**Hand-over after the visit: tracked firefighting robot with a water monitor**

The customer makes specialist fire equipment and sells through dealers to town brigades and refinery crews. They want a remote-controlled tracked robot that carries a water monitor where heat, gas or a weak roof keeps people out. They expect to sell 100 a year.

- **Water:** 40 L/s at 8 bar, with working pressure up to 12 bar. It is fed by two 80 mm hoses whose couplings have G3 female threads, and must also run on one. Straight jet of at least 50 m, changed to fog from a distance.
- **Aim:** 90° to each side, from 15° below level to straight up, and by hand if power fails.
- **Footing:** it must not tip or slide while spraying on wet concrete (friction 0.5).
- **Travel:** 1.2 m/s, 60% slopes, 150 mm kerbs, 120 mm rubble under the belly, turning on the spot, and dragging 20 m of both charged hoses.
- **Size:** through a 900 mm doorway with the nozzle ahead. At most 1.8 m long without hoses and 1.25 m high, for the vehicle's locker. At most 400 kg dry.
- **Duty:** two hours between charges, mostly standing and spraying. Brigades have 48 V chargers.
- **Operator:** views ahead, along the jet and all round, heat and gas readings, and a stop button on the machine.
- **Surroundings:** spray, mud, dirty water, radiant heat, and frost after use.
- **Service:** dealers have hand tools and a hoist. Fuses and charging must be reached from outside.

The maker has plate cutting, folding, welding, machining, painting and assembly in house. Its usual suppliers do castings, forgings, extrusions, plastic and rubber mouldings, gears, springs, plating and electronics.

## Design

**The jet pushes harder than the machine can stand**

At 8 bar the water leaves at 40 m/s, so 40 L/s pushes back with 40 × 40 = 1.6 kN, or 200 N per bar. At 12 bar that is 2.4 kN. The pieces add up to between 300 and 340 kg. Up to four steel plates under the floor, 10 kg each, bring the robot to 340, which I use for grip, tipping and climbing.

A level jet to the side, 0.64 m up, tips with 1.6 × 0.64 = 1.02 kN m. The weight restores 340 × 9.81 × 0.34 = 1.13 kN m about the road wheels' edge, a margin of only 1.1. At 300 kg it would be 1.00 kN m, and the robot would go over. Ballast for a margin of 1.5 means 460 kg, and the limit is 400. Wider tracks would put the wheels' edge 460 mm out, and the doorway is 900.

So the controller limits the aim. A sensor reads the feed pipe's pressure, and the nozzle is kept above a lowest elevation that depends on pressure and pan. Raised, the recoil presses the tracks down. At 8 bar the limit runs from level straight ahead to 20° at the side, and at 12 bar from 30° to 35°.

**Keeping the nozzle low**

Stacking the tilt swivel on the pan swivel is the usual layout. With the pan housing's top at 713 mm and a swivel radius of 76, the tilt axis could not be below 789 mm, and the same jet would tip with 1.26 kN m. Instead the water rises through a cast head, crosses to one side and comes down a return bend to a tilt axis at 640 mm. The jet's line crosses the tilt axis and, seen from above, the pan axis, so the recoil turns neither.

The bend's joint must carry the recoil sideways: 2.4 kN × 0.26 m = 0.62 kN m. Two 10 mm dowels on a 100 mm circle take 6.2 kN each from this, so the screws only clamp.

**Two hoses, one nozzle**

A collector joins both inlets. A hinged flap behind each lets one hose work alone. Behind the tracks the collector would make the robot 1.92 m long, so it sits over the sloping rear deck. Swivelling 45° elbows let the hoses trail.

A DN80 stainless pipe runs forward to the monitor's 64 mm waterway. In the nozzle a 6 mm gap at a mean diameter of 54 gives 1,010 mm², which passes 40 L/s at 40 m/s. Six vanes straighten the flow. A sleeve slides 25 mm back to break the jet into fog.

**Turning the monitor and holding it**

One swivel serves both axes: a stainless spigot in two thin stainless bearings. The larger takes the water's thrust, π/4 × 76² × 1.2 MPa = 5.4 kN.

A 60:1 worm turns each. Its lead angle of 4.8° locks it, which saves a brake. Tilt gets 3 N m × 60 × 0.45 = 81 N m at 10°/s. Lifting about 13 kg of nozzle and water at 0.2 m needs 26. Pan gets 59 N m at 24°/s. A handwheel drives each worm, for tilt through a coupled shaft; it also turns the gear motor, which makes it heavier. Steel pins end the travel for motor and hand alike.

**Power to an axle below the floor**

The track's sprocket axle lies 112 mm up and the hull's floor 140, so a gear motor cannot drive it directly. The motors lie inside at 234 mm, and a 10B-1 chain in a sloping case goes down to each axle.

- Each 1.5 kW motor gives 105 N m after its 25:1 reducer, and 260 at peak.
- A 60% slope at 340 kg, with 0.15 kN for rolling, takes 1.87 kN × 0.0955 m / 2 = 89 N m a side.
- Turning on the spot at 340 kg and a friction of 0.8 takes about 94, rolling included.
- 40 m of filled hose, about 220 kg, drags with 1.1 kN and, with the same 0.15 kN for rolling, takes about 60.
- Peak chain pull is 260 / 0.0482 = 5.4 kN, against a breaking load of 22 kN. It puts 7 kN on the shaft's outer 6207 bearing, which is rated at 15 kN static.

**Rubber tracks that follow the ground**

The front idler is raised until the track under it is 168 mm up, so a 150 mm kerb meets the sloping run. Each side has eight running wheels: four small road wheels on two rockers, a sprung front wheel, the idler and two top rollers. The two rocker arms share one coil spring, which saves a spring and its anchorage. With both arms up it bends through 32°, and its upper side is 94 mm long against 84 solid. That is tight: its maker must work out whether the bent coils touch or tire.

A locked nut on a stud holds the idler against the track's pull. A small spring takes up slack when the suspension lifts.

**Hull, battery and wires**

The hull is folded and welded from 4.76 mm S235, which stands heat and knocks. The ballast plates, 15.9 mm thick, are screwed under its floor into closed nuts, so no water gets in. The 48 V, 80 Ah pack lies low and forward. Fuses, isolator and charging socket open through the rear wall. The stop button opens the main contactor, and spring brakes hold the tracks.

A dome camera looks round, others look ahead, back and along the jet. The heat sensor's post fills part of the room left under 1.25 m. A spray head wets the camera platform. Monitor cables hang in loops with slack for the pan, and plug into deck sockets, each keyed at its own angle.

**Making a hundred a year**

- Hull, deck, ballast, frames, arms and brackets are cut from plate, so shapes are flat or simply folded. Bearing cup and pin seats in the track frames are machined in one set-up.
- Collector, monitor head, return bend, nozzle elbow and inlet elbows are A356, sand-cast round one core each. Dies are not justified at this number. The castings have draft, walls of 8 to 11 mm, and machined joints.
- Wheels and the nozzle's barrel and sleeve are turned from 6061, the swivels' spigots from stainless steel, and the running gear's pins and shafts from C45.
- Tyres and stop sleeves are press-moulded.
- Tracks, chains, motors, worm sets, bearings, cameras and the cooling valve are bought.

**Building and opening it**

Weld and paint the hull, screw the ballast under it, fit frames, pins and drives, then arms, wheels and tracks. Battery and electronics go in next, then the deck. Pipework follows and is pressure-tested before monitor and platform go on.

For a repair inside, the whole deck is hoisted, an estimated 92 kg. That is the price of a hull with few openings.

**Against the brief**

- 40 L/s at 8 bar: missed by the sum. The nozzle's gap just passes it without losses, and the 64 mm bore runs at 12.4 m/s, where one velocity head is 0.8 bar. That loss alone leaves 40 × √(7.2 / 8) = 38 L/s. The gap must be widened to suit the losses, once tested, and the aim limits reworked.
- 12 bar, 50 m jet, fog: to be tested.
- Two G3 hoses: met, by a male G3 thread on each inlet. One alone: to be tested, since the other inlet's flap shuts metal on metal and may leak; it would then need a rubber face.
- Aim: met only within 15° of straight ahead, at up to 6 bar. Missed elsewhere: low angles are barred, for the footing and to clear the front lamps. Will the buyer accept this, or pay for fold-out legs and moved lamps? Even on legs, 340 kg slides under a level jet above 8 bar, and at 8 bar with the jet 15° down, which lifts the robot and needs a friction of 0.53.
- Aiming by hand: missed below 38°, and to be tested for effort above. The handwheels also bypass the elevation limits, so the robot could tip onto whoever turns them. An M8 screw that rests in the tilt swivel's cover therefore moves to a second hole there, where its head stops the nozzle at 38°; 12 bar needs 35° at the side. Its 6 mm key goes out with the robot. The hoses must stay shut until the nozzle is raised and the screw set, and only the crew can see to that until a lock on the water is designed. For remote aiming and draining the screw goes back. Setting it in gloves is to be tested.
- Tipping: prevented by the controller while it has power, with a margin of 1.4 to 1.5 at 340 kg. Without the plates under the floor, at 300 kg, it would be only 1.3. With power lost or the stop pressed, the nozzle can't rise. Left level to the side at 6 bar, it tips the robot at 12: 2.4 × 0.64 = 1.54 kN m against 1.13. A valve that then dumps the water must be added.
- Sliding: to be tested. At 300 kg a level 8 bar jet would need a friction of 0.54. At 340 kg, with the plates, it needs 1,600 / (340 × 9.81) = 0.48, too close to 0.5 to call met until mass and recoil are measured. A side jet also turns the nose, at 8 bar with 1.5 kN × 0.31 m = 0.47 kN m, which is to be tested. First the tracks' hold against push and turn together must be calculated, and the aim limits raised if it falls short.
- 1.2 m/s: met, 120 rpm × 0.6 m.
- Slope, turning, dragging hoses: met on torque; grip to be tested. The slope needs a friction of 0.6, so on wet concrete it is missed: what ground does the buyer mean?
- Kerb: to be tested.
- Rubble: met under the hull, 124 mm below the ballast plates. Missed at the rear beside each track, where frame and chain case come down to 43. Clearing 120 means an axle 77 mm higher, a new track run, and road wheels further back, or a level jet ahead would tip the robot over its tail: does the buyer want that?
- Doorway: met, 806 mm. Panned sideways, the nozzle reaches up to 480 from the middle.
- Length and height: met, 1.57 m and 1.13 m.
- Mass: 300 to 340 kg estimated before ballast, and 340 with it; to be weighed, which sets the number of plates.
- Two hours: 3.8 kWh allows 1.9 kW on average. Steady full-power driving would last about one hour. To be tested.
- 48 V charging, views, readings, stop button: met on the robot, by a 48 V socket, four cameras, heat sensor, gas detector and a button on the right. The operator's panel isn't in the model yet and has to be chosen.
- Frost and dirty water: to be tested. A drain cock under the collector, the lowered nozzle and a flushing port serve them. The cooling line would keep some water above a plain valve, so it has a three-way valve, which opens the line to a vent when shut.
- Spray, mud and heat: to be tested.
- Explosive gas: missed, since only the gas detector is flameproof. Must the robot enter it? All its other electrical parts, battery included, would then need protected types.
- Service: met with a hoist; fuses and charging are reached at the rear wall.

**Next steps**

1. Measure the losses and widen the nozzle's gap to suit, and add the valve that dumps the water. The model that follows has neither yet, and this holds up its release.
2. Ask the buyer about aim, rubble, slopes and gas before frames are cut.

design.py (build123d, millimetres) builds the pieces and their assembly, and ends with product, the parts list, where each made piece names the folder of its shop programs. Its other words: bodies: what moves as one, the first standing still; joins: how the copies of a body hold; joints: a tree, each at 0 in the pose drawn; stops: copies that meet at the end of a range; couples: gears, screws, belts and cables; springs: their two ends; cables: drawn only; order: each copy with the way it comes from, and how far; show: about six seconds of the product at work; yearly: how many are made in a year; spec: the ratings, loads, sizes and flows of such a product; drives: what moves each axis; tools: tool points with their payload. Part 1 of 6:

FILE: design.py
"""Tracked firefighting robot with a water monitor.

The front is -x, the left side is -y. Places on the running gear are (x, z) and a distance out from the middle plane.
"""
import math
from collections import defaultdict
from contextlib import contextmanager

from build123d import *


def polar(radius, angle, about=(0, 0)):
    return about[0] + radius * math.cos(math.radians(angle)), about[1] + radius * math.sin(math.radians(angle))


# Stock and fits
THIN_SHEET, SHEET, PLATE, PLATE_6, PLATE_8, PLATE_10, PLATE_13, PLATE_16 = 1.52, 3.04, 4.76, 6.35, 7.94, 9.53, 12.7, 15.88
SHEET_BEND, PLATE_BEND = 4, 8  # inner radii
GASKET, GASKET_FREE, GASKET_HOLE = 2, 3, 13  # closed-cell foam, squeezed and as cut; a spacer in each hole stops the screw
EDGE = 0.5  # lead-in chamfer
TIGHT, SLIP, RUN, LOOSE = 0.02, 0.02, 0.05, 0.2  # on the diameter: pressed, pushed, running, in a cut hole
PIN_HOLE = {3: 2.98, 6: 5.97, 8: 7.97, 10: 9.97}  # undersize reamers, for pressed dowel pins
PIN_OVER = 0.006  # m6
PITCH = {3: 0.5, 4: 0.7, 5: 0.8, 6: 1, 8: 1.25, 10: 1.5, 12: 1.75, 16: 2}  # ISO 261 coarse
CLEAR = {3: 3.4, 4: 4.5, 5: 5.5, 6: 6.6, 8: 9, 10: 11, 12: 13.5}  # ISO 273 medium
G_HALF, G_HALF_PITCH, G_THREE, G_THREE_PITCH = 20.955, 1.814, 87.884, 2.309  # ISO 228 G1/2 and G3
CORD, CORD_DEPTH, CORD_GROOVE = 3, 2.3, 4  # O-rings and their grooves
LEAD_IN = 2  # a bore that an O-ring enters opens at 30 degrees over this length
FLARE = 2 * LEAD_IN * math.tan(math.radians(30))
GUIDE_STRIP, STRIP_GROOVE = (6.3, 1.5), 6.5  # PTFE strip that keeps two aluminium faces apart
SINKS = {6: 13.5, 8: 18, 10: 22.5}  # ISO 10642
BEARINGS = {"6201": (12, 32, 10), "6204": (20, 47, 14), "6207": (35, 72, 17), "61816": (80, 100, 10), "61916": (80, 110, 16)}  # ISO 15
# DIN 471: groove's diameter and width; the ring's thickness, lug, back, plier hole, lug's width and gap
CIRCLIPS = {12: (11.5, 1.1, 1, 3.3, 1.8, 1.7, 3.4, 3.3), 25: (23.9, 1.3, 1.2, 4.4, 3, 2, 4, 4.2), 80: (76.5, 2.65, 2.5, 8.6, 7.4, 3, 6, 9.3)}

# Hull
HULL_HALF, FLOOR_Z = 225, 140
HULL_INSIDE = HULL_HALF - PLATE
DECK_Z, DECK_FRONT, DECK_REAR, DECK_HALF = 465, -134, 219, 234
FRONT_SLOPE, REAR_SLOPE = 11, 19
NOSE_RUN, TAIL_RUN = 416, 262  # along the slopes to the deck's ends
NOSE_WALL, TAIL_WALL = 396, 238  # and to the hull's end walls
NOSE_DROP, CHIN_X = 128, -425
WELD_LAND = 6
RIM_DOWN = PLATE + GASKET + PLATE_6  # from the deck's top to the rim's underside
SIDE_RIM, END_RIM, END_SCREWS = 44, 58, 85
SCREW_ROW, END_ROW = DECK_HALF - SIDE_RIM / 2, END_RIM - 18  # the latter from the deck's ends
FRONT_DECK = Location((DECK_FRONT, 0, DECK_Z), (0, -FRONT_SLOPE, 0))
MID_DECK = Location((0, 0, DECK_Z))
REAR_DECK = Location((DECK_REAR, 0, DECK_Z), (0, REAR_SLOPE, 0))
REAR_WALL = REAR_DECK * Location((TAIL_WALL, 0, -RIM_DOWN), (0, 90, 0))  # x runs down the wall, z out of it
FRONT_WALL = FRONT_DECK * Location((-NOSE_WALL, 0, -RIM_DOWN), (0, -90, 0))  # x runs up the wall
DECK_ENDS = [FRONT_DECK * Pos(-NOSE_RUN, 0), REAR_DECK * Location((TAIL_RUN, 0, 0), 180)]  # x runs inward
SIDE_SCREWS = [*(end * Pos(END_ROW, 0) for end in DECK_ENDS), FRONT_DECK * Pos(-210, 0), FRONT_DECK * Pos(-50, 0), *(MID_DECK * Pos(x, 0) for x in (-85, 45, 175)), REAR_DECK * Pos(70, 0)]
DECK_SCREWS = [screw for side in (-1, 1) for screw in (*(Pos(0, side * SCREW_ROW) * place for place in SIDE_SCREWS), *(end * Pos(END_ROW, side * END_SCREWS) for end in DECK_ENDS))]
HATCH = REAR_DECK * Pos(127, 0)
HATCH_SIZE, HATCH_OPENING = (152, 320), (104, 272)
HATCH_SCREWS = [(x, y) for x in (-64, 64) for y in (-148, 148)]
LOOP_AT, LOOP_ROD, LOOP_SPAN, LOOP_HEIGHT, LOOP_BEND = 242, 12, 120, 46, 20  # a handle for the deck
HOIST_AT = (-170, 165)  # two blanked nuts take M8 eye bolts: from them and the loop the deck hangs level with all that it carries
TOW_AT, TOW_Y, TOW_BASE, TOW_REACH, TOW_EYE = (-66, 170), 130, 76, 42, 34  # two eyes on each end wall tow the robot, and lift it under a spreader
ISOLATOR_AT, CHARGE_AT, PANEL_HOLE = (70, -70), (70, 70), 22.3  # in the rear wall
FUSE_BOX, FUSE_AT, FUSE_SCREWS = (80, 100, 45), (165, 0), [(x, y) for x in (-30, 30) for y in (-62, 62)]  # let into the rear wall, it holds every fuse that can blow, and opens from outside
BATTERY, BATTERY_X, PAD, PAD_FREE, PAD_WIDTH = (290, 350, 200), -223, 7, 10, 30  # the straps squeeze the foam pad
RAIL, RAIL_OFFSET = (30, 160, 20), 174
STRAP_Y, STRAP_WIDTH, STRAP_FOOT = 55, 40, 15
BATTERY_STOP = (120, 35)  # one at each side
BALLAST, BALLAST_EDGE, BALLAST_AT = (188, 424), 5, (-319, -129, 61, 251)  # 10 kg each, under the floor: as many as bring the robot to 340 kg
BALLAST_SCREWS = [(x, y) for x in (-70, 70) for y in (-195, 195)]
LEDGE, LEDGE_Z = (50, 56), 322
TRAY, TRAY_X = (370, 372), 138
TRAY_Z = LEDGE_Z + PLATE_6 + PLATE
TRAY_SCREWS = [(x, y) for x in (-165, 165) for y in (-176, 176)]
# Units on the tray: length, width, height, places from the tray's middle
UNITS = {"Motor driver": ((150, 90, 46), [(-100, -118), (-100, 118)]),
         "Converter 24 V": ((104, 80, 39), [(45, -130)]), "Converter 12 V": ((104, 60, 32), [(45, 130)]),
         "Data radio": ((94, 54, 22), [(55, -45)]), "Video radio": ((94, 54, 22), [(55, 45)]),
         "Contactor": ((70, 56, 58), [(143, 75)]), "Precharge relay": ((56, 30, 30), [(143, -68)]), "Precharge resistor": ((74, 28, 16), [(142, -125)])}
UNIT_FOOT, UNIT_EAR = 3, 6
BOARD, BOARD_AT, BOARD_LIFT = (170, 130, 1.6), (-90, 0), 10
BOARD_HOLES = [(x, y) for x in (-80, 0, 80) for y in (-60, 0, 60) if x or y]
BOARD_PLUGS = {"nozzle": (-70, -42), "tilt": (-70, -15), "pan": (-70, 17), "front": (-70, 42), "data": (70, -25), "contactor": (70, -2), "video": (70, 25),
               "detector": (-40, -55), "left driver": (-20, -55), "dome": (20, -55), "24 V": (56, -55),
               "pressure": (-40, 55), "right driver": (-20, 55), "stop": (20, 55), "12 V": (56, 55)}  # upright sockets

# Tracks
TRACK_MID, TRACK_WIDTH, TRACK_LINKS, TRACK_PITCH = 310, 150, 52, 50
BELT, TREAD = 12, 10
LUG, LUG_WIDTH = (28, 9, 16), 20  # foot, top and height of the drive lugs
LUG_PLAY, GAP_ROUND, TOOTH_ROUND = 1, 5, 3  # at each flank of the sprocket's gaps
BLOCK = (28, 18)  # foot and top of a tread block
GROOVE, GROOVE_DEPTH = 24, 20  # in the wheels, for the lugs
SPROCKET_TEETH, SPROCKET_WIDTH, SPROCKET_HOLES = 12, 40, 94  # its teeth are as wide as the groove, between two drums
DRUM_WALL, DRUM_SCREWS, DRUM_DRAINS = 6, 136, 148
SPROCKET_R = round(SPROCKET_TEETH * TRACK_PITCH / 2 / math.pi - BELT / 2, 1)
ROAD_R, FRONT_R, IDLER_R, ROLLER_R, TYRE = 48, 82, 64, 38, 6
RUNWAY = BELT + TREAD
SPROCKET_AT, FRONT_AT, IDLER_AT, PEAK_AT = (470, RUNWAY + SPROCKET_R), (-371, RUNWAY + FRONT_R), (-499, 254), (63, 371)
SECOND_ROLLER_RUN = 144  # down the top run from the peak
WHEEL_WIDTH, DISC_WIDTH, HUB_SEAT, HUB_COLLAR = 60, 32, 58, 66
FRAME_OUT = HULL_HALF + PLATE_8
SIDE_PLATE_IN, ARM_IN = 374, 361
FRAME_OUTLINE = [(-545, 200), (-545, 308), (-310, 308), (-250, 262), (-215, 262), (-135, 318), (-60, 330), (30, 394), (85, 394), (250, 312), (300, 250), (270, 180), (160, 142), (-330, 142), (-425, 200)]
FRAME_WINDOWS = [[(-60, 232), (140, 232), (140, 295), (60, 338), (-60, 295)], [(-135, 165), (-80, 165), (-80, 240), (-135, 240)]]
SIDE_OUTLINE = [(-376, 300), (5, 358), (54, 322), (111, 321), (190, 268), (260, 220), (260, 157), (84, 157), (43, 128), (2, 157), (-269, 157), (-310, 186), (-362, 206)]

# Final drive
CHAIN_PITCH, CHAIN_LINKS, CHAIN_TEETH = 15.875, 50, 19  # ISO 606 10B-1
CHAIN_ROLLER, CHAIN_PLATE, CHAIN_INNER, CHAIN_OUTER, CHAIN_TOOTH = 10.16, 14.7, 9.65, 17, 9.1
CHAIN_R = CHAIN_PITCH / 2 / math.sin(math.pi / CHAIN_TEETH)
CHAIN_SLACK, CHAIN_BOW, BOW_R = 1, 16, 150  # the centres are that much short, and a shoe bows the lower run
SHOE, SHOE_SCREWS, SHOE_TRAVEL = (56, 23), [(-16, -13), (16, -13)], 16  # its travel takes up 0.8% of wear
ARM_SLOPE, ARM_R, ARM_LENGTH = 30, 68, (CHAIN_LINKS - CHAIN_TEETH) / 2 * CHAIN_PITCH - CHAIN_SLACK
CHAIN_LAG = math.degrees(CHAIN_SLACK / CHAIN_R)
DRIVE_AT = polar(ARM_LENGTH, 180 - ARM_SLOPE, SPROCKET_AT)
CASE_DEPTH, CASE_WALL, CASE_FLOOR, CASE_BOSS = 31, 5, 4, 16
CASE_SCREWS = [(ARM_LENGTH / 2 + k * 54, 0) for k in (-1, 0, 1)]
CHAIN_HUB, CHAIN_HUB_D, ARM_HOLE = 25, 54, 62
END_WASHER = PLATE_8  # it clamps a chain sprocket to its shaft, and its screw lies flush
SHAFT, SHAFT_COLLAR, SHAFT_NOSE, SHAFT_NOSE_IN = 35, 44, 28, 140
DRIVE_TUBE, DRIVE_FLANGE, DRIVE_BOLTS, DRIVE_SCREWS = 98, (136, 14), 116, 85
DRIVE_PILOT, DRIVE_STEP, DRIVE_SHOULDER, SEAL_35 = 76, 84, 245, (35, 52, 7)
DRIVE_DOWEL = (6, 16)  # two to the frame and two to the outer arm line the axle's bearings up
CUP, CUP_SCREWS, CUP_LIP, CUP_SPIGOT = (116, 17), 100, 62, (80, 7)
KEYS = {"10x8x22": (10, 8, 22, 5), "10x8x32": (10, 8, 32, 5), "8x7x40": (8, 7, 40, 4), "6x6x20": (6, 6, 20, 3.5)}  # DIN 6885: width, height, length, depth in the shaft
SQUARE_KEYS = ("10x8x22", "10x8x32")  # form B, which bears over its whole length; the others are form A
REDUCER, REDUCER_NECK, MOTOR_FRAME, MOTOR_LENGTH, BRAKE_LENGTH = (150, 132, 112), 14, 110, 170, 62
SIDE_POSTS = [polar(83, angle, DRIVE_AT) for angle in (175, 210)]

# Suspension
BOGIE_X, BOGIE_HALF, BOGIE_Z, BOGIE_BUMP = 43, 32, 175, 16
ROCKER_HALF, ROCKER_RISE, ROCKER_SWING = 60, 16, 10
BOGIE_FOOT = (-123, RUNWAY - 0.3 + ROAD_R + ROCKER_RISE - BOGIE_Z)  # the tyres press 0.3 into the track
BOGIE_SEAT, BOGIE_STOP = (-64, 75), (61, 160)  # the stop as radius and angle
FRONT_PIVOT, FRONT_BUMP = (-233, 200), 14
FRONT_SEAT, FRONT_STOP, FRONT_WINDOW = (-40, 85), (70, 20), (0, 54, 36)  # the stop lies above the first road wheel at its highest
FRONT_NIPPLE = -115  # it points down and ahead, between the front wheel and the first road wheel
SEAT_SPAN = 2 * (BOGIE_HALF - BOGIE_SEAT[0])
FRONT_SQUEEZE = 15  # the front arm has the same spring, fitted that much shorter against the pull of the track
SPRING_POST_AT = (FRONT_PIVOT[0] + FRONT_SEAT[0] + SEAT_SPAN - FRONT_SQUEEZE, FRONT_PIVOT[1] + FRONT_SEAT[1])
SEAT_BAR, SEAT_TENON, SEAT_STEM, SEAT_DISC, SEAT_OVER, SEAT_LOBE = 28, 20, 14, 5, 20, 20
# 35 N/mm. With both bogies up the spring gives 2.4 kN and is bent through 32 degrees: its upper side is then 94 long, against 84 solid
SPRING_D, SPRING_WIRE, SPRING_COILS, SPRING_PRELOAD = 62, 8, 7.5, 23
SPRING_LENGTH = SEAT_SPAN - SEAT_BAR - 2 * SEAT_DISC
PIVOT, PIVOT_TUBE, PIVOT_BUSH = 25, (40, 108), (25, 32, 20, 39, 3.5)
PIN_SPIGOT, PIN_FOOT = (20, 7), 62  # the spigot lies in a reamed hole of the frame
PIVOT_HALF = PIVOT_TUBE[1] / 2 + PIVOT_BUSH[4] + 0.2
ROCKER_PIN, ROCKER_BUSH, ROCKER_IN = 12, (12, 18, 8, 24, 3), 32
FORK_IN = ROCKER_IN + PLATE_6 + ROCKER_BUSH[4] + 0.25
AXLE_ROOT, FRONT_TUBE_MID = 261, 295
CAP_D, CAP_SCREWS = 54, 36
# A ring in each arm goes round a rubber sleeve, and meets it at rest and at full bump; the springs press the rubber with 2.7 MPa at most
STOP_PIN, STOP_SLEEVE, STOP_FOOT = 20, 34, 4
STOP_RING, STOP_RING_IN, STOP_LOBE = (51, 60, 40), 244, 37  # bore, outside and length
STOP_REACH = STOP_RING_IN + STOP_RING[2] + 2
# The track holds the idler's slide against a nut on a fixed stud, and a spring on the same nut drives it on when the suspension slackens the track.
# With the nut run back the spring is slack and the slide goes 58 back by hand, which frees 84 of track, to change it. Sizes are from the axle
SLIDE_NOSE, SLIDE_TAIL, SLIDE_WIDTH, SLIDE_TONGUE, SLIDE_FORK = 22, 120, 52, (66, 9.5), 40
SLIDE_THICK, AXLE_SCREW_SINK = AXLE_ROOT - FRAME_OUT - THIN_SHEET, 5
SLIDE_ON = 14  # it takes up 22 of track; then the head of the axle's screw meets the end of the frame's window
JACK_FOOT, JACK_HEIGHT, JACK_LENGTH, JACK_WASHER = 82, 13, 125, (13, 30, 6)
TAKE_UP_D, TAKE_UP_WIRE, TAKE_UP_COILS, TAKE_UP_LENGTH, TAKE_UP_PRELOAD = 20, 3.5, 14, 68, 22  # 530 N, and 190 N at the end of its travel
GUIDE_ENDS, GUIDE_WIDTH, GUIDE_THICK, GUIDE_WALL = (20, 202), 100, 23, 17  # its open front stays inside the idler's rim, clear of the belt
GUIDE_SCREWS = [(x, y) for x in (46, 106, 166) for y in (-41.5, 41.5)]


# Pipework
PIPE, PIPE_WALL, PIPE_BEND, PIPE_Z = 88.9, 3, 76, 533  # DN80, with a 2D elbow of EN 10253
WAY, PORT_PILOT, PORT_FLANGE, PORT_SCREWS = 64, (72, 6), 112, 98  # the monitor's waterway and its bolted ports
RISER_FLANGE, TAIL_FLANGE, TAIL_SCREWS = 14, 116, 102
COLLECTOR_X, COLLECTOR_LENGTH, COLLECTOR_HALF, COLLECTOR_WALL = 229, 216, 59, 10
COLLECTOR_FLANGE, COLLECTOR_SCREWS, COLLECTOR_PILOT = (128, 14), 112, (82, 6)
FLANGE_NECK = 20  # it takes the butt weld away from the bolts' heads
INLET_Y, INLET_BORE, INLET_DEPTH, INLET_FLANGE, INLET_SCREWS = 75, 92, 46, (120, 12), 106
INLET_HOLES = [polar(INLET_SCREWS / 2, angle) for angle in (45, 140, 220, 315)]  # uneven, so that the flap can only hang from the top
CHECK_BORE, CHECK_FLAP, CHECK_HINGE, CHECK_TAB, CHECK_LUG, CHECK_PIN, CHECK_OPEN = 60, 65, 38, 12, (8, 6, 7.5), (3, 26), 65
STUB, STUB_LENGTH, STUB_NOSE = 80, 50, 34
HALF_RING, RING_AT = (72, 92, 16), 16  # a split bronze ring in the stub's groove takes the water's 6 kN at 7 MPa
ELBOW_ANGLE, ELBOW_CORNER, ELBOW_TAIL, ELBOW_BEND, ELBOW_D = 45, 108, 92, 90, 90
ELBOW_ROLL, ELBOW_SWING = (-52, 66), ([-197, 109], [-109, 185])  # left and right: from straight down, and until they meet
ADAPTER_FLANGE, ADAPTER_THREAD = 10, 28
FRONT_STAND_X, REAR_STAND_X, STAND_HALF, STAND_FOOT, STAND_SCREWS = -212, 110, 72, 52, 57
COOLING_X, SENSOR_X, SOCKET_NOSE, SOCKET_HEIGHT = 20, 70, 22, 26
DRAIN_X, DRAIN_BOSS = 136, 66  # under the collector, the lowest point; the monitor drains through its lowered nozzle

# Monitor
PAN_X, PAN_Z, TILT_X, TILT_Y, TILT_Z = -312, 683, -450, 106, 640
ELEVATION, LOWEST, HIGHEST, PAN_SWING = 33, -15, 90, 90
FENCE = {6: {15: LOWEST, PAN_SWING: 0}, 8: {15: 0, 30: 5, 45: 10, 60: 15, PAN_SWING: 20}, 10: {30: 20, 45: 25, PAN_SWING: 30}, 12: {45: 30, PAN_SWING: 35}}
WORM_SLOPE = 20
# One swivel serves both axes
SWIVEL_R, SWIVEL_LOW, SWIVEL_HIGH, SWIVEL_ROOM = 76, -20, 30, 128
TUNNEL_HALF, TUNNEL_TOP = 68, 96
SPIGOT, SPIGOT_FOOT, SPIGOT_FLANGE, SPIGOT_ROOT, SPIGOT_NOSE, SPIGOT_TIP = 80, -50, 10, 86, 76, 46
COVER_LOW, COVER_SCREWS, BEARING_LIP, COVER_LIP = -38, 140, 94, 103
SEAL_BUSH, SEAL_COLLAR, SEAL_BORE = 86, (100, 4.5), SPIGOT_NOSE + 0.4  # the turning O-ring runs in a stainless bush, centred by the bearings' housing
WEEP, CLIP_AT = 3, (17, 355)  # a hole lets drips out above the bearings; the cable clip's height and angle
HEAD_SCREWS, BEND_SCREWS, FLANGE_SCREWS, CAST_FLANGE = (28, 168, 208, 332), (28, 105, 208, 285), 134, 10
WHEEL_MODULE, WHEEL_TEETH, WHEEL_FACE, WHEEL_HUB, WORM_D, WORM_LENGTH, WORM_BACKLASH = 2, 60, 20, 24, 24, 38, 0.1
WORM_ANGLE = math.degrees(math.asin(WHEEL_MODULE / WORM_D))  # 4.8 degrees: it locks itself
WHEEL_D = WHEEL_MODULE * WHEEL_TEETH / math.cos(math.radians(WORM_ANGLE))
WORM_LEAD = math.pi * WHEEL_D / WHEEL_TEETH
WORM_Y = (WHEEL_D + WORM_D) / 2
WHEEL_OUTSIDE, WHEEL_THROAT = WHEEL_D + 3 * WHEEL_MODULE, WORM_D / 2 - WHEEL_MODULE  # the flanks bear 270 MPa at the tilt's peak torque
WORM_SHAFT, WORM_NECK, WORM_ENDS, WORM_FLOAT, FLAT = 12, 18, (-98, 142), 0.1, 1
CAP_SQUARE, WORM_CAP, SEAL_12 = 29, (54, 14), (12, 22, 7)
SPUR_MODULE, SPUR_TEETH, SPUR_FACE, SPUR_HUB, SPUR_LIFT, SPUR_BACKLASH = 1.5, 36, 9, (28, 9), 5, 0.12
SPUR_SPAN = SPUR_MODULE * SPUR_TEETH
GEAR_CASE_R, GEAR_CASE_DEPTH, GEAR_CASE_SCREWS = 35, 29, 27
AIM_MOTOR, AIM_MOTOR_BOSS, AIM_MOTOR_SCREWS = (52, 132), 32, 42
HANDWHEEL, HANDWHEEL_HUB, TILT_WHEEL_AT, STEADY_AT = 125, (28, 24), 374, 300
SWITCH_NOSE, SWITCH_Z, SWITCH_APART, SWITCH_SCREWS = 65, SPIGOT_FOOT + SPIGOT_FLANGE / 2, 11, [(-14, -13), (14, -13)]
# At each end of the range a pin in the spigot's flange passes a switch, which slows the motor, and then meets a pin in the cover, which stops the handwheel too
LIMIT_PIN, LIMIT_DEPTH, END_PIN, END_DEPTH, END_PIN_AT = (6, 20), 12, (8, 24), 14, 62
PINS_APART = math.degrees(math.asin((LIMIT_PIN[0] + END_PIN[0]) / 2 / END_PIN_AT))
# For aiming by hand an M8 cap screw moves from its resting place in the tilt cover to a second hole, where its head stops the lower pin
HAND_LOWEST, HAND_STOP_AT, HAND_STOP_HEAD, HAND_STOP_REST = 38, 63.5, 13, 270
HAND_STOP_ANGLE = 90 + PINS_APART + HAND_LOWEST - LOWEST - math.degrees(math.asin((LIMIT_PIN[0] + HAND_STOP_HEAD) / 2 / HAND_STOP_AT))
TILT_CLOCK = -360 / WHEEL_TEETH  # how far a spigot is turned on its flange: whole teeth of its wheel
LIMIT_FIRST = 90 - HIGHEST + ELEVATION - PINS_APART - TILT_CLOCK
LIMIT_PINS = (LIMIT_FIRST, LIMIT_FIRST + HIGHEST - LOWEST + 2 * PINS_APART, LIMIT_FIRST + HIGHEST - LOWEST + 360 - 2 * PAN_SWING)  # angles on the spigot; tilt takes the first two, pan the last two
PAN_CLOCK = round(90 + PAN_SWING + PINS_APART - LIMIT_PINS[1])
# Head: circles of its outline as (x, z, radius) from the foot of the pan axis
HEAD_FOOT = PAN_Z + SWIVEL_HIGH
OUTLET_FLANGE, OUTLET_THICK, OUTLET_SCREWS, OUTLET_SHOULDER, OUTLET_DOWEL = 118, 13, 100, 86, (10, 24)
BEND_SPAN, BEND_ANGLE, BEND_R, BEND_D = 260, 49, 50, 80
OUTLET = polar(BEND_SPAN, BEND_ANGLE, (TILT_X - PAN_X, TILT_Z - HEAD_FOOT))
HEAD_OUTLINE = [(-2, 68, 50), (100, 96, 72), (*OUTLET, 59)]
HEAD_HALF, HEAD_ROUND, HEAD_WALL, HEAD_NECK, OUTLET_Y = 50, 36, 10, 92, 62
HEAD_PAD, HEAD_PAD_X, HEAD_PAD_Z = (116, 48), 107, 193
HEAD_PORT, HEAD_COVER, HEAD_COVER_PILOT, HEAD_COVER_SCREWS = (112, 98), (72, 7), (28, 6), 56
STEADY = polar(STEADY_AT, WORM_SLOPE, polar(WORM_Y, 90 + WORM_SLOPE, (TILT_X - PAN_X, TILT_Z - HEAD_FOOT)))
HANDLE_SPAN, HANDLE_WIDTH, HANDLE_Z, HANDLE_TOP, HANDLE_SHELF, HANDLE_SCREWS = 114, 46, 23, 48, 44, 29
GRIP_D, FRONT_GRIP, REAR_GRIP = 32, 96, 58
MAST_STEM, MAST_BODY, MAST_HEAD = (34, 108), (54, 80), (76, 28)
SENSOR_STEM = (20, 12)  # the heat sensor turns in the post until it looks along the jet, and a set screw locks it
DRAFT = 2

# Nozzle; its sizes run along the jet from the tilt axis
NOZZLE_BEND, NOZZLE_PIPE, NOZZLE_WAY, ELBOW_END = 48, 84, 58, 138
BAND, BAND_SCREWS, BAND_PILOT = (98, 16), 85, (66, 5)
NOZZLE_THREAD, NOZZLE_PITCH, NOZZLE_SEAT = 72, 2, 68
BARREL_START, BARREL_SHOULDER, BARREL_LAND, BARREL_END = 155, 172, 188, 296
BARREL_NUT, BARREL_COLLAR, BARREL_D, BARREL_SCREWS = 102, 128, 90, 117
BARREL_HOLES = 12  # the barrel goes tight at any angle; slots one pitch long let the actuator's plate be turned until it hangs plumb
SHAPER_AT, SHAPER = 187, 14
BAFFLE_D, BAFFLE_STEM, BAFFLE_GAP = 68, 18, 6  # its throat of 1010 mm2 passes 40 L/s at 0.8 MPa
SLEEVE_START, SLEEVE_END, SLEEVE_D, SLEEVE_NOSE, SLEEVE_STROKE, SLEEVE_SCREWS = 221, 312, 134, 146, 25, 114
SLEEVE_BORE, SLEEVE_STRIPS, WIPER_DEPTH = BARREL_D + 0.4, (226.5, 283), 2.4  # it runs on two guide strips, and its O-ring is squeezed 13%
GUARD_D, GUARD_RIM, GUARD_HEIGHT, GUARD_HUB, FOG_TEETH, FOG_DEPTH = 168, 9, 18, 128, 18, 6
ACTUATOR, ACTUATOR_DROP, ACTUATOR_SCREWS, ACTUATOR_ROD = (54, 140), 90, 38, 14
EYE_WEB, EYE_SCREWS, EYE_AT = -101, [(104, -79), (128, -79)], (216, 152)  # the nozzle camera's bracket
EYE_DEPTH = 50  # of its web: with the nozzle upright it stands above the harnesses on the pan housing
EYE_CLIP = (150, 128)  # a clip on the web keeps the nozzle's harness off the pan handwheel

# Platform and fittings
PLATFORM_X, PLATFORM_LENGTH, PLATFORM_HALF, PLATFORM_HEIGHT, PLATFORM_FOOT = 68, 254, 156, 263, 36
PLATFORM_SCREWS = [(x, y) for x in (-108, 108) for y in (-178, 178)]
DOME_X, DOME_D, DOME_BASE, DOME_AXIS, DOME_SLOT, DOME_SCREWS = -11, 140, 34, 182, 72, 134
DOME_SEAM = 62  # between its skirt and its shell
ANTENNA_AT, ANTENNA_SCREWS = (77, 197), 30
DETECTOR_AT, DETECTOR_SCREWS = (-44, 172), 30
STOP_AT = (-30, 190)  # on the right wall
SPRAY_AT = (-104, 50)
LAMP, LAMP_SCREWS, LAMP_LEAD, LAMP_GLAND = (104, 84), 20, 16, 14  # the gland on its back passes a hole in the bracket
LAMP_AT, LAMP_FOOT, BRACKET_WIDTH = (-448, 150, 458), 62, 64
FRONT_CAMERA = FRONT_DECK * Pos(-345, 0)  # on the nose, under the sweep of the nozzle
REAR_LAMP_Y, REAR_LAMP_LEAN, REAR_LAMP_DROP = -40, 15, 40
JUNCTION, JUNCTION_AT = (104, 130, 78), (-240, -15)
PLUG_SEAT, PLUG_TOP, PLUG_THREAD, SOCKET_TAIL = 6, 70, 23, 8  # M23 connectors in the deck
# The nine shells are keyed at nine angles, so that a plug fits its own socket only
DECK_SOCKETS = [FRONT_DECK * Pos(x, -112) for x in (-175, -137, -99)] + [MID_DECK * Pos(x, y) for x, y in ((-20, -105), (40, -105), (95, -105), (-20, 105), (40, 105), (95, 105))]
COAX_THREAD, COAX_PITCH, COAX_HOLE, COAX_NUT, COAX_TAIL, COAX_TOP = 15.875, 1.058, 16.2, 3, 20, 56  # N connectors, 5/8-24 UNEF
COAX_SOCKETS = [MID_DECK * Pos(150, side * 105) for side in (-1, 1)]


# ---------------------------------------------------------------- sketches and features that many pieces share
UP = (Align.CENTER, Align.CENTER, Align.MIN)
DOWN = (Align.CENTER, Align.CENTER, Align.MAX)
FLIP = Rot(180, 0, 0)


def facing(origin, z, x):
    return Plane(origin, x_dir=x, z_dir=z).location


def ring_of(diameter, count, start=0):
    return [polar(diameter / 2, start + k * 360 / count) for k in range(count)]


def polygon(points):
    """A face through the points, looking up whichever way they run."""
    area = sum(a[0] * b[1] - b[0] * a[1] for a, b in zip(points, [*points[1:], points[0]]))
    return Face(Wire.make_polygon(points if area > 0 else points[::-1]))


def runs(z, steps, edge, sign):
    """Corners (r, z) of a row of (diameter, length) or (diameter, diameter, length); corners open to an end are chamfered."""
    points = []
    for *across, length in steps:
        points += [(across[0] / 2, z), (across[-1] / 2, z + length)]
        z += length
    corners = []
    for k, (r, z) in enumerate(points):
        way, beside = (1, points[:k]) if k % 2 == 0 else (-1, points[k + 1:])
        if edge and r and len(steps[k // 2]) == 2 and all(sign * (r - other) > 1.5 * edge for other, _ in beside):
            corners += [(r - sign * edge, z), (r, z + way * edge)][::way]
        else:
            corners.append((r, z))
    return [p for k, p in enumerate(corners) if k == 0 or math.dist(p, corners[k - 1]) > 1e-6]


def turned(z, outside, bore=0, edge=EDGE):
    """Half the section of a round piece, from z upward. bore: a diameter, or a row like outside."""
    bore = bore if isinstance(bore, list) else [(bore, sum(step[-1] for step in outside))]
    return Plane.XZ * polygon(runs(z, outside, edge, 1) + runs(z, bore, edge, -1)[::-1])


def offset_line(points, by):
    """The line moved to its right."""
    ways = [(Vector(b) - Vector(a)).normalized() for a, b in zip(points, points[1:])]
    rights = [Vector(w.Y, -w.X) for w in ways]
    moved = [Vector(p) + (a + b) * (by / (1 + a.dot(b))) for p, a, b in zip(points, [rights[0], *rights], [*rights, rights[-1]])]
    return [(p.X, p.Y) for p in moved]


def bent(points, thickness, radius):
    """The section of a bent sheet that lies to the right of a line."""
    other = offset_line(points, thickness)
    face = polygon([*points, *other[::-1]])
    for a, b, c, twin in zip(points, points[1:], points[2:], other[1:]):
        left = (b[0] - a[0]) * (c[1] - b[1]) > (b[1] - a[1]) * (c[0] - b[0])
        for corner, r in ((b, radius + thickness * (not left)), (twin, radius + thickness * left)):
            face = face.fillet_2d(r, [face.vertices().sort_by_distance(corner)[0]])
    return face


def tangents(circles):
    """For circles (x, y, radius) in anticlockwise order: the angle at which a band leaves each for the next."""
    return [math.degrees(math.atan2(b[1] - a[1], b[0] - a[0]) - math.acos((a[2] - b[2]) / math.dist(a[:2], b[:2]))) for a, b in zip(circles, [*circles[1:], circles[0]])]


def wrap(circles, grow=0):
    """The face inside a band stretched round the circles."""
    circles = [(x, y, r + grow) for x, y, r in circles]
    angles, edges = tangents(circles), []
    for a, b, before, after in zip(circles, [*circles[1:], circles[0]], [angles[-1], *angles], angles):
        middle = before + (after - before) % 360 / 2
        edges.append(Edge.make_three_point_arc(*(polar(a[2], angle, a) for angle in (before, middle, after))))
        edges.append(Edge.make_line(polar(a[2], after, a), polar(b[2], after, b)))
    return Face(Wire(edges))


def oblong(start, end, width, radius):
    """A face along x, with round corners."""
    face = polygon([(start, -width / 2), (end, -width / 2), (end, width / 2), (start, width / 2)])
    return face.fillet_2d(radius, face.vertices())


def involute(angle):
    return math.tan(angle) - angle


def gear_outline(module, teeth, backlash):
    """Involute teeth of 20 degrees, with a gap on +x."""
    pitch_r, pressure = module * teeth / 2, math.radians(20)
    base, root, tip = pitch_r * math.cos(pressure), pitch_r - 1.25 * module, pitch_r + module
    gap = lambda r: math.degrees(math.pi / 2 / teeth + backlash / 2 / pitch_r + involute(math.acos(min(base / r, 1))) - involute(pressure))
    edges, radii = [], (root, (root + tip) / 2, tip)
    for k in range(teeth):
        here, there = k * 360 / teeth, (k + 1) * 360 / teeth
        rise, fall = [polar(r, here + gap(r)) for r in radii], [polar(r, there - gap(r)) for r in radii[::-1]]
        edges += [Edge.make_line(polar(root, here - gap(root)), rise[0]), Edge.make_three_point_arc(*rise),
                  Edge.make_three_point_arc(rise[2], polar(tip, (here + there) / 2), fall[0]), Edge.make_three_point_arc(*fall)]
    return Face(Wire(edges))


def holes(places, diameter, depth=None):
    """Plain holes: down from each place, or right through."""
    with Locations(*places):
        Cylinder(diameter / 2, depth or 400, align=DOWN if depth else Align.CENTER, mode=Mode.SUBTRACT)


def tapped(places, size, depth):
    """Blind tapped holes down from each place; the tap drill goes two pitches further."""
    core = round(size - PITCH[size], 1)
    with Locations(*places):
        Cylinder(size / 2, depth, align=DOWN, mode=Mode.SUBTRACT)
        Cylinder(core / 2, depth + 2 * PITCH[size], align=DOWN, mode=Mode.SUBTRACT)


def reamed(places, size, depth, point=None):
    """Blind holes for pins, a little deeper than the pin goes; the drill goes further. point: the drill's angle, where its cone is drawn."""
    core, floor, chisel = size - 0.3, depth + 1.5, 0.2
    holes(places, PIN_HOLE[size], depth + 1)
    holes(places, core, floor)
    if point:
        with Locations(*(place * Pos(0, 0, -floor) for place in places)):
            Cone(chisel / 2, core / 2, (core - chisel) / 2 / math.tan(math.radians(point / 2)), align=DOWN, mode=Mode.SUBTRACT)


def lead_in(places, diameter):
    """The mouth of a bore that an O-ring enters."""
    with Locations(*places):
        Cone(diameter / 2, (diameter + FLARE) / 2, LEAD_IN, align=DOWN, mode=Mode.SUBTRACT)


def sunk(places, size, depth):
    """Countersunk holes through a cast wall."""
    with Locations(*(place * Pos(0, 0, 1) for place in places)):
        Cone(CLEAR[size] / 2, SINKS[size] / 2 + 1, (SINKS[size] - CLEAR[size]) / 2 + 1, align=DOWN, mode=Mode.SUBTRACT)
        Cylinder(SINKS[size] / 2 + 1, 1, align=UP, mode=Mode.SUBTRACT)
    holes(places, CLEAR[size], depth)


def counterbored(places, size, depth):
    """Holes for ISO 4762 screws, with their heads sunk from each place."""
    holes(places, CLEAR[size])
    holes(places, {5: 9.5, 6: 11, 10: 18, 12: 20}[size], depth)


def level(points, z):
    return [Pos(x, y, z) for x, y in points]


def radial(radius, z, angle=0):
    """A place on a round face, looking outward."""
    return Rot(0, 0, angle) * Location((radius, 0, z), (0, 90, 0))


def seat_length(key):
    """A square-ended key lies between the seat's round ends."""
    width, _, length, _ = KEYS[key]
    return length + width * (key in SQUARE_KEYS)


def keyseat(key, diameter, z):
    """The pocket for a parallel key, on +x."""
    width, _, _, depth = KEYS[key]
    with BuildSketch(radial(diameter / 2 - depth, z), mode=Mode.PRIVATE) as seat:
        SlotOverall(seat_length(key), width)
    return Plane(radial(diameter / 2 - depth, z)) * seat.sketch_local


def keyway_top(key, diameter):
    return diameter / 2 + KEYS[key][1] - KEYS[key][3] + 0.3


def keyway(key, diameter):
    """The slot for a parallel key through a hub, on +x."""
    Box(keyway_top(key, diameter), KEYS[key][0], 400, align=(Align.MIN, Align.CENTER, Align.CENTER), mode=Mode.SUBTRACT)


def port(place, screws, pilot=PORT_PILOT, size=6):
    """The female side of a bolted water joint: a pilot bore, a recess for the O-ring and tapped holes."""
    holes([place], pilot[0], pilot[1] + 1)
    holes([place], pilot[0] + 2 * CORD_GROOVE, CORD_DEPTH)
    tapped([place * Pos(p) for p in screws], size, {5: 11, 6: 12, 8: 15}[size])


def sealed(diameter, before, after):
    """A run with an O-ring groove in it."""
    return [(diameter, before), (diameter - 2 * CORD_DEPTH, CORD_GROOVE), (diameter, after)]


def grooved(diameter, length, *grooves):
    """A run with grooves in it: (middle, width, diameter of the floor)."""
    steps, reached = [], 0
    for middle, width, floor in grooves:
        steps += [(diameter, middle - width / 2 - reached), (floor, width)]
        reached = middle + width / 2
    return [*steps, (diameter, length - reached)]


def strip_floor(bore):
    """The groove for a guide strip that runs in that bore."""
    return bore - 2 * RUN - 2 * GUIDE_STRIP[1]


def stud(size, length):
    """A run for a male thread: chamfer, thread and relief, from its tip."""
    pitch = PITCH[size]
    return [(size - 1.6 * pitch, size, 0.8 * pitch), (size, length - 2.8 * pitch), (size - 1.4 * pitch, 2 * pitch)]


# ---------------------------------------------------------------- hull
def deck_line(down=0, nose=NOSE_RUN, tail=TAIL_RUN):
    front, rear = (DECK_FRONT, DECK_Z), (DECK_REAR, DECK_Z)
    return offset_line([polar(nose, 180 + FRONT_SLOPE, front), front, rear, polar(tail, -REAR_SLOPE, rear)], down)


def tub_line():
    """The outside of the tub, from the rear wall's top round to the front wall's."""
    nose, _, _, tail = deck_line(RIM_DOWN, NOSE_WALL, TAIL_WALL)
    heel = (tail[0] - (tail[1] - FLOOR_Z) * math.tan(math.radians(REAR_SLOPE)), FLOOR_Z)
    return [tail, heel, (CHIN_X, FLOOR_Z), polar(NOSE_DROP, FRONT_SLOPE - 90, nose), nose]


def deck_layer(down, thickness):
    """Deck, gasket and rim bend about the same centres."""
    return Plane.XZ * bent(deck_line(down), thickness, PLATE_BEND + RIM_DOWN - down - thickness)


def shifted(point, by):
    return point[0] + by[0], point[1] + by[1]


def top_rollers():
    leaves = tangents([(*SPROCKET_AT, SPROCKET_R), (*PEAK_AT, ROLLER_R)])[0]
    return [PEAK_AT, polar(SECOND_ROLLER_RUN, leaves - 90, PEAK_AT)]


BOGIE_PIVOTS = [(BOGIE_X - BOGIE_HALF, BOGIE_Z), (BOGIE_X + BOGIE_HALF, BOGIE_Z)]
STOP_PINS = [polar(*FRONT_STOP, FRONT_PIVOT), polar(*BOGIE_STOP, BOGIE_PIVOTS[0]), polar(BOGIE_STOP[0], 180 - BOGIE_STOP[1], BOGIE_PIVOTS[1])]
SPIGOT_PINS = [*BOGIE_PIVOTS, FRONT_PIVOT, SPRING_POST_AT]


def frame_bolts():
    """Holes that the hull's side and the track frame share."""
    holes([*SPIGOT_PINS, *top_rollers(), *SIDE_POSTS, *STOP_PINS], CLEAR[12])
    holes([shifted(p, IDLER_AT) for p in GUIDE_SCREWS], CLEAR[8])
    holes([shifted(p, DRIVE_AT) for p in ring_of(DRIVE_BOLTS, 4, 45)], CLEAR[10])


FUSE_SEAT = REAR_WALL * Pos(FUSE_AT)
BALLAST_SEATS = [Pos(x, 0, FLOOR_Z) * FLIP for x in BALLAST_AT]  # they look down


def make_hull_tub():
    with BuildPart() as tub:
        extrude(Plane.XZ * bent(tub_line(), PLATE, PLATE_BEND), HULL_INSIDE, both=True)
        holes([REAR_WALL * Pos(p) for p in (ISOLATOR_AT, CHARGE_AT)], PANEL_HOLE, 2 * PLATE)
        holes([FUSE_SEAT * Pos(p) for p in FUSE_SCREWS], CLEAR[6], 2 * PLATE)
        holes([seat * Pos(p) for seat in BALLAST_SEATS for p in BALLAST_SCREWS], CLEAR[8], 2 * PLATE)
        with BuildSketch(FUSE_SEAT):
            RectangleRounded(FUSE_BOX[0] + 1, FUSE_BOX[1] + 1, 6)
        extrude(amount=-2 * PLATE, mode=Mode.SUBTRACT)
    return tub.part


def make_hull_side():
    top = deck_line(RIM_DOWN)[1:3]
    with BuildPart() as side:
        with BuildSketch() as outline:
            add(polygon([*offset_line(tub_line(), -WELD_LAND), *top]))
            fillet([outline.vertices().sort_by_distance(p)[0] for p in top], PLATE_BEND)
            fillet(outline.vertices().sort_by(Axis.Y)[:3], PLATE_BEND + PLATE + WELD_LAND)
        extrude(amount=PLATE)
        frame_bolts()
        holes([DRIVE_AT], DRIVE_PILOT + LOOSE)
    return side.part


def side_strip(down, thickness, hole):
    """A strip that follows the deck from nose to tail."""
    with BuildPart() as strip:
        extrude(deck_layer(down, thickness), SIDE_RIM / 2, both=True)
        holes(SIDE_SCREWS, hole, 2 * RIM_DOWN)
    return strip.part


def end_strip(thickness, hole):
    """It lies between two side strips; x = 0 is the deck's end."""
    with BuildPart() as strip:
        Box(END_RIM, 2 * (DECK_HALF - SIDE_RIM), thickness, align=(Align.MIN, Align.CENTER, Align.MIN))
        holes([(END_ROW, -END_SCREWS), (END_ROW, END_SCREWS)], hole)
    return strip.part


def make_side_rim():
    return side_strip(PLATE + GASKET, PLATE_6, 6)


def make_end_rim():
    return end_strip(PLATE_6, 6)


def make_side_gasket():
    return side_strip(PLATE + GASKET - GASKET_FREE, GASKET_FREE, GASKET_HOLE)


def make_end_gasket():
    return end_strip(GASKET_FREE, GASKET_HOLE)


def on_front_deck(x, y=0):
    return FRONT_DECK * Pos((x - DECK_FRONT) / math.cos(math.radians(FRONT_SLOPE)), y)


STAND_BOLTS = [foot * Pos(STAND_FOOT - 16, y) for foot in (on_front_deck(FRONT_STAND_X), MID_DECK * Pos(REAR_STAND_X, 0)) for y in (-STAND_SCREWS, STAND_SCREWS)]
LAMP_BOLTS = [on_front_deck(LAMP_AT[0], side * LAMP_AT[1]) * Pos(LAMP_FOOT - 14, y) for side in (-1, 1) for y in (-LAMP_SCREWS, LAMP_SCREWS)]
JUNCTION_SCREWS = [(0, y * (JUNCTION[1] / 2 + 9)) for y in (-1, 1)]
PLATFORM, JUNCTION_SEAT = MID_DECK * Pos(PLATFORM_X, 0), FRONT_DECK * Pos(JUNCTION_AT)
HOIST_NUTS = [on_front_deck(HOIST_AT[0], side * HOIST_AT[1]) for side in (-1, 1)]
DECK_NUTS = {8: STAND_BOLTS + HOIST_NUTS + [PLATFORM * Pos(p) for p in PLATFORM_SCREWS], 6: LAMP_BOLTS + [JUNCTION_SEAT * Pos(p) for p in JUNCTION_SCREWS]}  # closed, so that no water gets in


def make_deck():
    with BuildPart() as deck:
        extrude(deck_layer(0, PLATE), DECK_HALF, both=True)
        with BuildSketch(HATCH):
            RectangleRounded(*HATCH_OPENING, 12)
        extrude(amount=-PLATE, mode=Mode.SUBTRACT)
        holes(DECK_SCREWS, CLEAR[6], PLATE)
        for size, places in DECK_NUTS.items():
            holes(places, CLEAR[size], PLATE)
        holes([*DECK_SOCKETS, JUNCTION_SEAT], 20, PLATE)  # M20 x 1.5
        holes(COAX_SOCKETS, COAX_HOLE, PLATE)
        holes([FRONT_CAMERA * Pos(0, y) for y in (-10, 10)], CLEAR[4], PLATE)
    return deck.part


def make_hatch_frame():
    with BuildPart() as frame:
        with BuildSketch():
            RectangleRounded(*HATCH_SIZE, 12)
            RectangleRounded(*HATCH_OPENING, 12, mode=Mode.SUBTRACT)
        extrude(amount=PLATE_10)
        holes(HATCH_SCREWS, 6)
    return frame.part


def make_hatch_gasket():
    with BuildPart() as gasket:
        with BuildSketch():
            RectangleRounded(*HATCH_SIZE, 12)
            RectangleRounded(*HATCH_OPENING, 12, mode=Mode.SUBTRACT)
        extrude(amount=GASKET_FREE)
        holes(HATCH_SCREWS, GASKET_HOLE)
    return gasket.part


def make_hatch():
    with BuildPart() as hatch:
        with BuildSketch():
            RectangleRounded(*HATCH_SIZE, 12)
        extrude(amount=PLATE_10)
        holes(HATCH_SCREWS, CLEAR[6])
    return hatch.part


def make_lifting_loop():
    with BuildPart() as loop:
        with BuildLine(Plane.YZ) as path:
            FilletPolyline((-LOOP_SPAN / 2, 0), (-LOOP_SPAN / 2, LOOP_HEIGHT), (LOOP_SPAN / 2, LOOP_HEIGHT), (LOOP_SPAN / 2, 0), radius=LOOP_BEND)
        with BuildSketch():
            with Locations((0, -LOOP_SPAN / 2)):
                Circle(LOOP_ROD / 2)
        sweep(path=path.line)
    return loop.part


def make_tow_eye():
    with BuildPart() as eye:
        with BuildSketch():
            Rectangle(TOW_BASE, TOW_REACH, align=(Align.CENTER, Align.MIN))
            with Locations((0, TOW_REACH)):
                Circle(TOW_BASE / 2)
        extrude(amount=PLATE_13)
        holes([(0, TOW_REACH)], TOW_EYE)
    return eye.part


def make_floor_rail():
    with BuildPart() as rail:
        Box(*RAIL, align=UP)
        tapped(level([(0, -STRAP_Y), (0, STRAP_Y)], RAIL[2]), 8, 13)
    return rail.part


def make_tray_ledge():
    with BuildPart() as ledge:
        Box(*LEDGE, PLATE_6, align=(Align.CENTER, Align.MAX, Align.MIN))
        holes([(0, TRAY_SCREWS[-1][1] - HULL_INSIDE)], 6)
    return ledge.part


def make_battery_stop():
    length, height = BATTERY_STOP
    with BuildPart() as stop:
        with BuildSketch() as outline:
            Rectangle(length, height, align=(Align.CENTER, Align.MIN))
            fillet(outline.vertices().group_by(Axis.Y)[-1], 10)
        extrude(amount=PLATE_6)
    return stop.part


def make_ballast_plate():
    """z = 0 lies on the hull's floor; the outer edges are chamfered, so that no kerb catches them."""
    with BuildPart() as plate:
        Box(*BALLAST, PLATE_16, align=UP)
        chamfer(plate.edges().filter_by(Axis.Y).group_by(Axis.Z)[-1], BALLAST_EDGE)
        with Locations(*level(BALLAST_SCREWS, PLATE_16)):
            CounterSinkHole(CLEAR[8] / 2, SINKS[8] / 2, counter_sink_angle=90)
    return plate.part


def make_battery_pad():
    with BuildPart() as pad:
        with BuildSketch():
            RectangleRounded(*BATTERY[:2], 10)
            RectangleRounded(BATTERY[0] - 2 * PAD_WIDTH, BATTERY[1] - 2 * PAD_WIDTH, 10, mode=Mode.SUBTRACT)
        extrude(amount=PAD_FREE)
    return pad.part


def make_battery_strap():
    half, top, end = BATTERY[0] / 2 + 1, PAD + BATTERY[2] - RAIL[2], RAIL_OFFSET + STRAP_FOOT
    with BuildPart() as strap:
        extrude(Plane.XZ * bent([(end, 0), (half, 0), (half, top), (-half, top), (-half, 0), (-end, 0)], SHEET, SHEET_BEND), STRAP_WIDTH / 2, both=True)
        holes([(-RAIL_OFFSET, 0), (RAIL_OFFSET, 0)], CLEAR[8])
    return strap.part


def unit_screws(size):
    return [(way * (size[0] / 2 - UNIT_EAR), way * (size[1] / 2 - UNIT_EAR)) for way in (-1, 1)]


def make_electronics_tray():
    with BuildPart() as tray:
        with BuildSketch():
            RectangleRounded(*TRAY, 8)
        extrude(amount=-PLATE)
        holes(TRAY_SCREWS, CLEAR[6])
        holes([shifted(p, at) for size, places in UNITS.values() for at in places for p in unit_screws(size)], 4)
        holes([shifted(p, BOARD_AT) for p in BOARD_HOLES], 3)
    return tray.part


def make_controller_board():
    with BuildPart() as board:
        Box(*BOARD, align=UP)
        holes(BOARD_HOLES, 3.2)
    return board.part


# ---------------------------------------------------------------- platform and brackets
def on_wall(side, at):
    """A place (x, z) on the outside of the platform's wall, looking outward."""
    return facing((at[0], side * PLATFORM_HALF, at[1]), (0, side, 0), (0, 0, 1))


REAR_LAMP_BOLTS = [(PLATFORM_LENGTH / 2 - 18, REAR_LAMP_Y + y) for y in (-LAMP_SCREWS, LAMP_SCREWS)]

def make_platform():
    half, foot = PLATFORM_HALF, PLATFORM_HALF + PLATFORM_FOOT
    with BuildPart() as platform:
        extrude(Plane.YZ * bent([(-foot, SHEET), (-half, SHEET), (-half, PLATFORM_HEIGHT), (half, PLATFORM_HEIGHT), (half, SHEET), (foot, SHEET)], SHEET, SHEET_BEND), PLATFORM_LENGTH / 2, both=True)
        holes(PLATFORM_SCREWS, CLEAR[8])
        holes(level([shifted(p, (DOME_X, 0)) for p in ring_of(DOME_SCREWS, 4, 45)], PLATFORM_HEIGHT), CLEAR[6], SHEET)
        holes(level(REAR_LAMP_BOLTS, PLATFORM_HEIGHT), CLEAR[6], SHEET)
        holes(level([SPRAY_AT], PLATFORM_HEIGHT), 12.5, SHEET)
        holes([on_wall(side, ANTENNA_AT) * Pos(x, 0) for side in (-1, 1) for x in (-ANTENNA_SCREWS, ANTENNA_SCREWS)], CLEAR[5], SHEET)
        holes([on_wall(-1, DETECTOR_AT) * Pos(0, y) for y in (-DETECTOR_SCREWS, DETECTOR_SCREWS)], CLEAR[6], SHEET)
        holes([on_wall(1, STOP_AT)], PANEL_HOLE, SHEET)
    return platform.part


LAMP_RISE = LAMP_AT[2] - on_front_deck(LAMP_AT[0]).position.Z


def make_lamp_bracket():
    with BuildPart() as bracket:
        extrude(Plane.XZ * bent([polar(LAMP_FOOT, FRONT_SLOPE), (0, 0), (0, LAMP_RISE + 16)], SHEET, SHEET_BEND), BRACKET_WIDTH / 2, both=True)
        holes([Rot(0, -FRONT_SLOPE, 0) * Pos(LAMP_FOOT - 14, y, SHEET) for y in (-LAMP_SCREWS, LAMP_SCREWS)], CLEAR[6], SHEET)
        holes([Location((SHEET, y, LAMP_RISE), (0, 90, 0)) for y in (-LAMP_SCREWS, LAMP_SCREWS)], CLEAR[6], SHEET)
        holes([Location((SHEET, 0, LAMP_RISE), (0, 90, 0))], LAMP_LEAD, SHEET)
    return bracket.part


REAR_LAMP_KNEE = 32  # from the bracket's screws
REAR_LAMP_SEAT = Location((REAR_LAMP_KNEE, 0, SHEET), (0, 90 - REAR_LAMP_LEAN, 0)) * Pos(REAR_LAMP_DROP, 0)


def make_rear_lamp_bracket():
    knee = (REAR_LAMP_KNEE, SHEET)
    with BuildPart() as bracket:
        extrude(Plane.XZ * bent([(-14, SHEET), knee, polar(REAR_LAMP_DROP + 20, REAR_LAMP_LEAN - 90, knee)], SHEET, SHEET_BEND), BRACKET_WIDTH / 2, both=True)
        holes([(0, -LAMP_SCREWS), (0, LAMP_SCREWS)], CLEAR[6])
        holes([REAR_LAMP_SEAT * Pos(0, y) for y in (-LAMP_SCREWS, LAMP_SCREWS)], CLEAR[6], SHEET)
        holes([REAR_LAMP_SEAT], LAMP_LEAD, SHEET)
    return bracket.part


# ---------------------------------------------------------------- track frames and final drive
def arm_outline(grow=0):
    return wrap([(0, 0, ARM_R), (ARM_LENGTH, 0, ARM_R)], grow)


def chain_wraps():
    """The pins on the lower sprocket and on the upper one, in the order of the chain; a roller lies on -y of the lower."""
    turn = 360 / CHAIN_TEETH
    return [[polar(CHAIN_R, end + k * turn, centre) for k in span] for end, centre, span in ((-90, (ARM_LENGTH, 0), range(9, -1, -1)), (90 + CHAIN_LAG, (0, 0), range(10, 0, -1)))]


def chain_bow():
    """The lower run, over its shoe."""
    lower, upper = chain_wraps()
    with BuildLine(mode=Mode.PRIVATE) as run:
        FilletPolyline(lower[-1], (ARM_LENGTH / 2, CHAIN_BOW - CHAIN_R), upper[0], radius=BOW_R)
    return run.wire()


SLOPING_ARM = Location(DRIVE_AT, -ARM_SLOPE)
SHOE_R = BOW_R - CHAIN_ROLLER / 2
SHOE_AT = Pos(chain_bow().edges().filter_by(GeomType.CIRCLE)[0].arc_center) * Pos(0, SHOE_R)  # its crown, on the left arm
CASE_NIPPLE = (ARM_LENGTH / 2, 30)
FLANGE_DOWELS, ARM_DOWELS = ring_of(DRIVE_BOLTS, 2, ARM_SLOPE), ring_of(DRIVE_SCREWS, 2, 90 + ARM_SLOPE)  # along x and along z of the robot


def jack_window():
    """Room for the head of the idler axle's screw, and for a spanner on the stud's nuts."""
    return oblong(-SLIDE_ON - CAP_HEADS[12][0] / 2, GUIDE_ENDS[1] - GUIDE_WALL, SLIDE_FORK, 8)
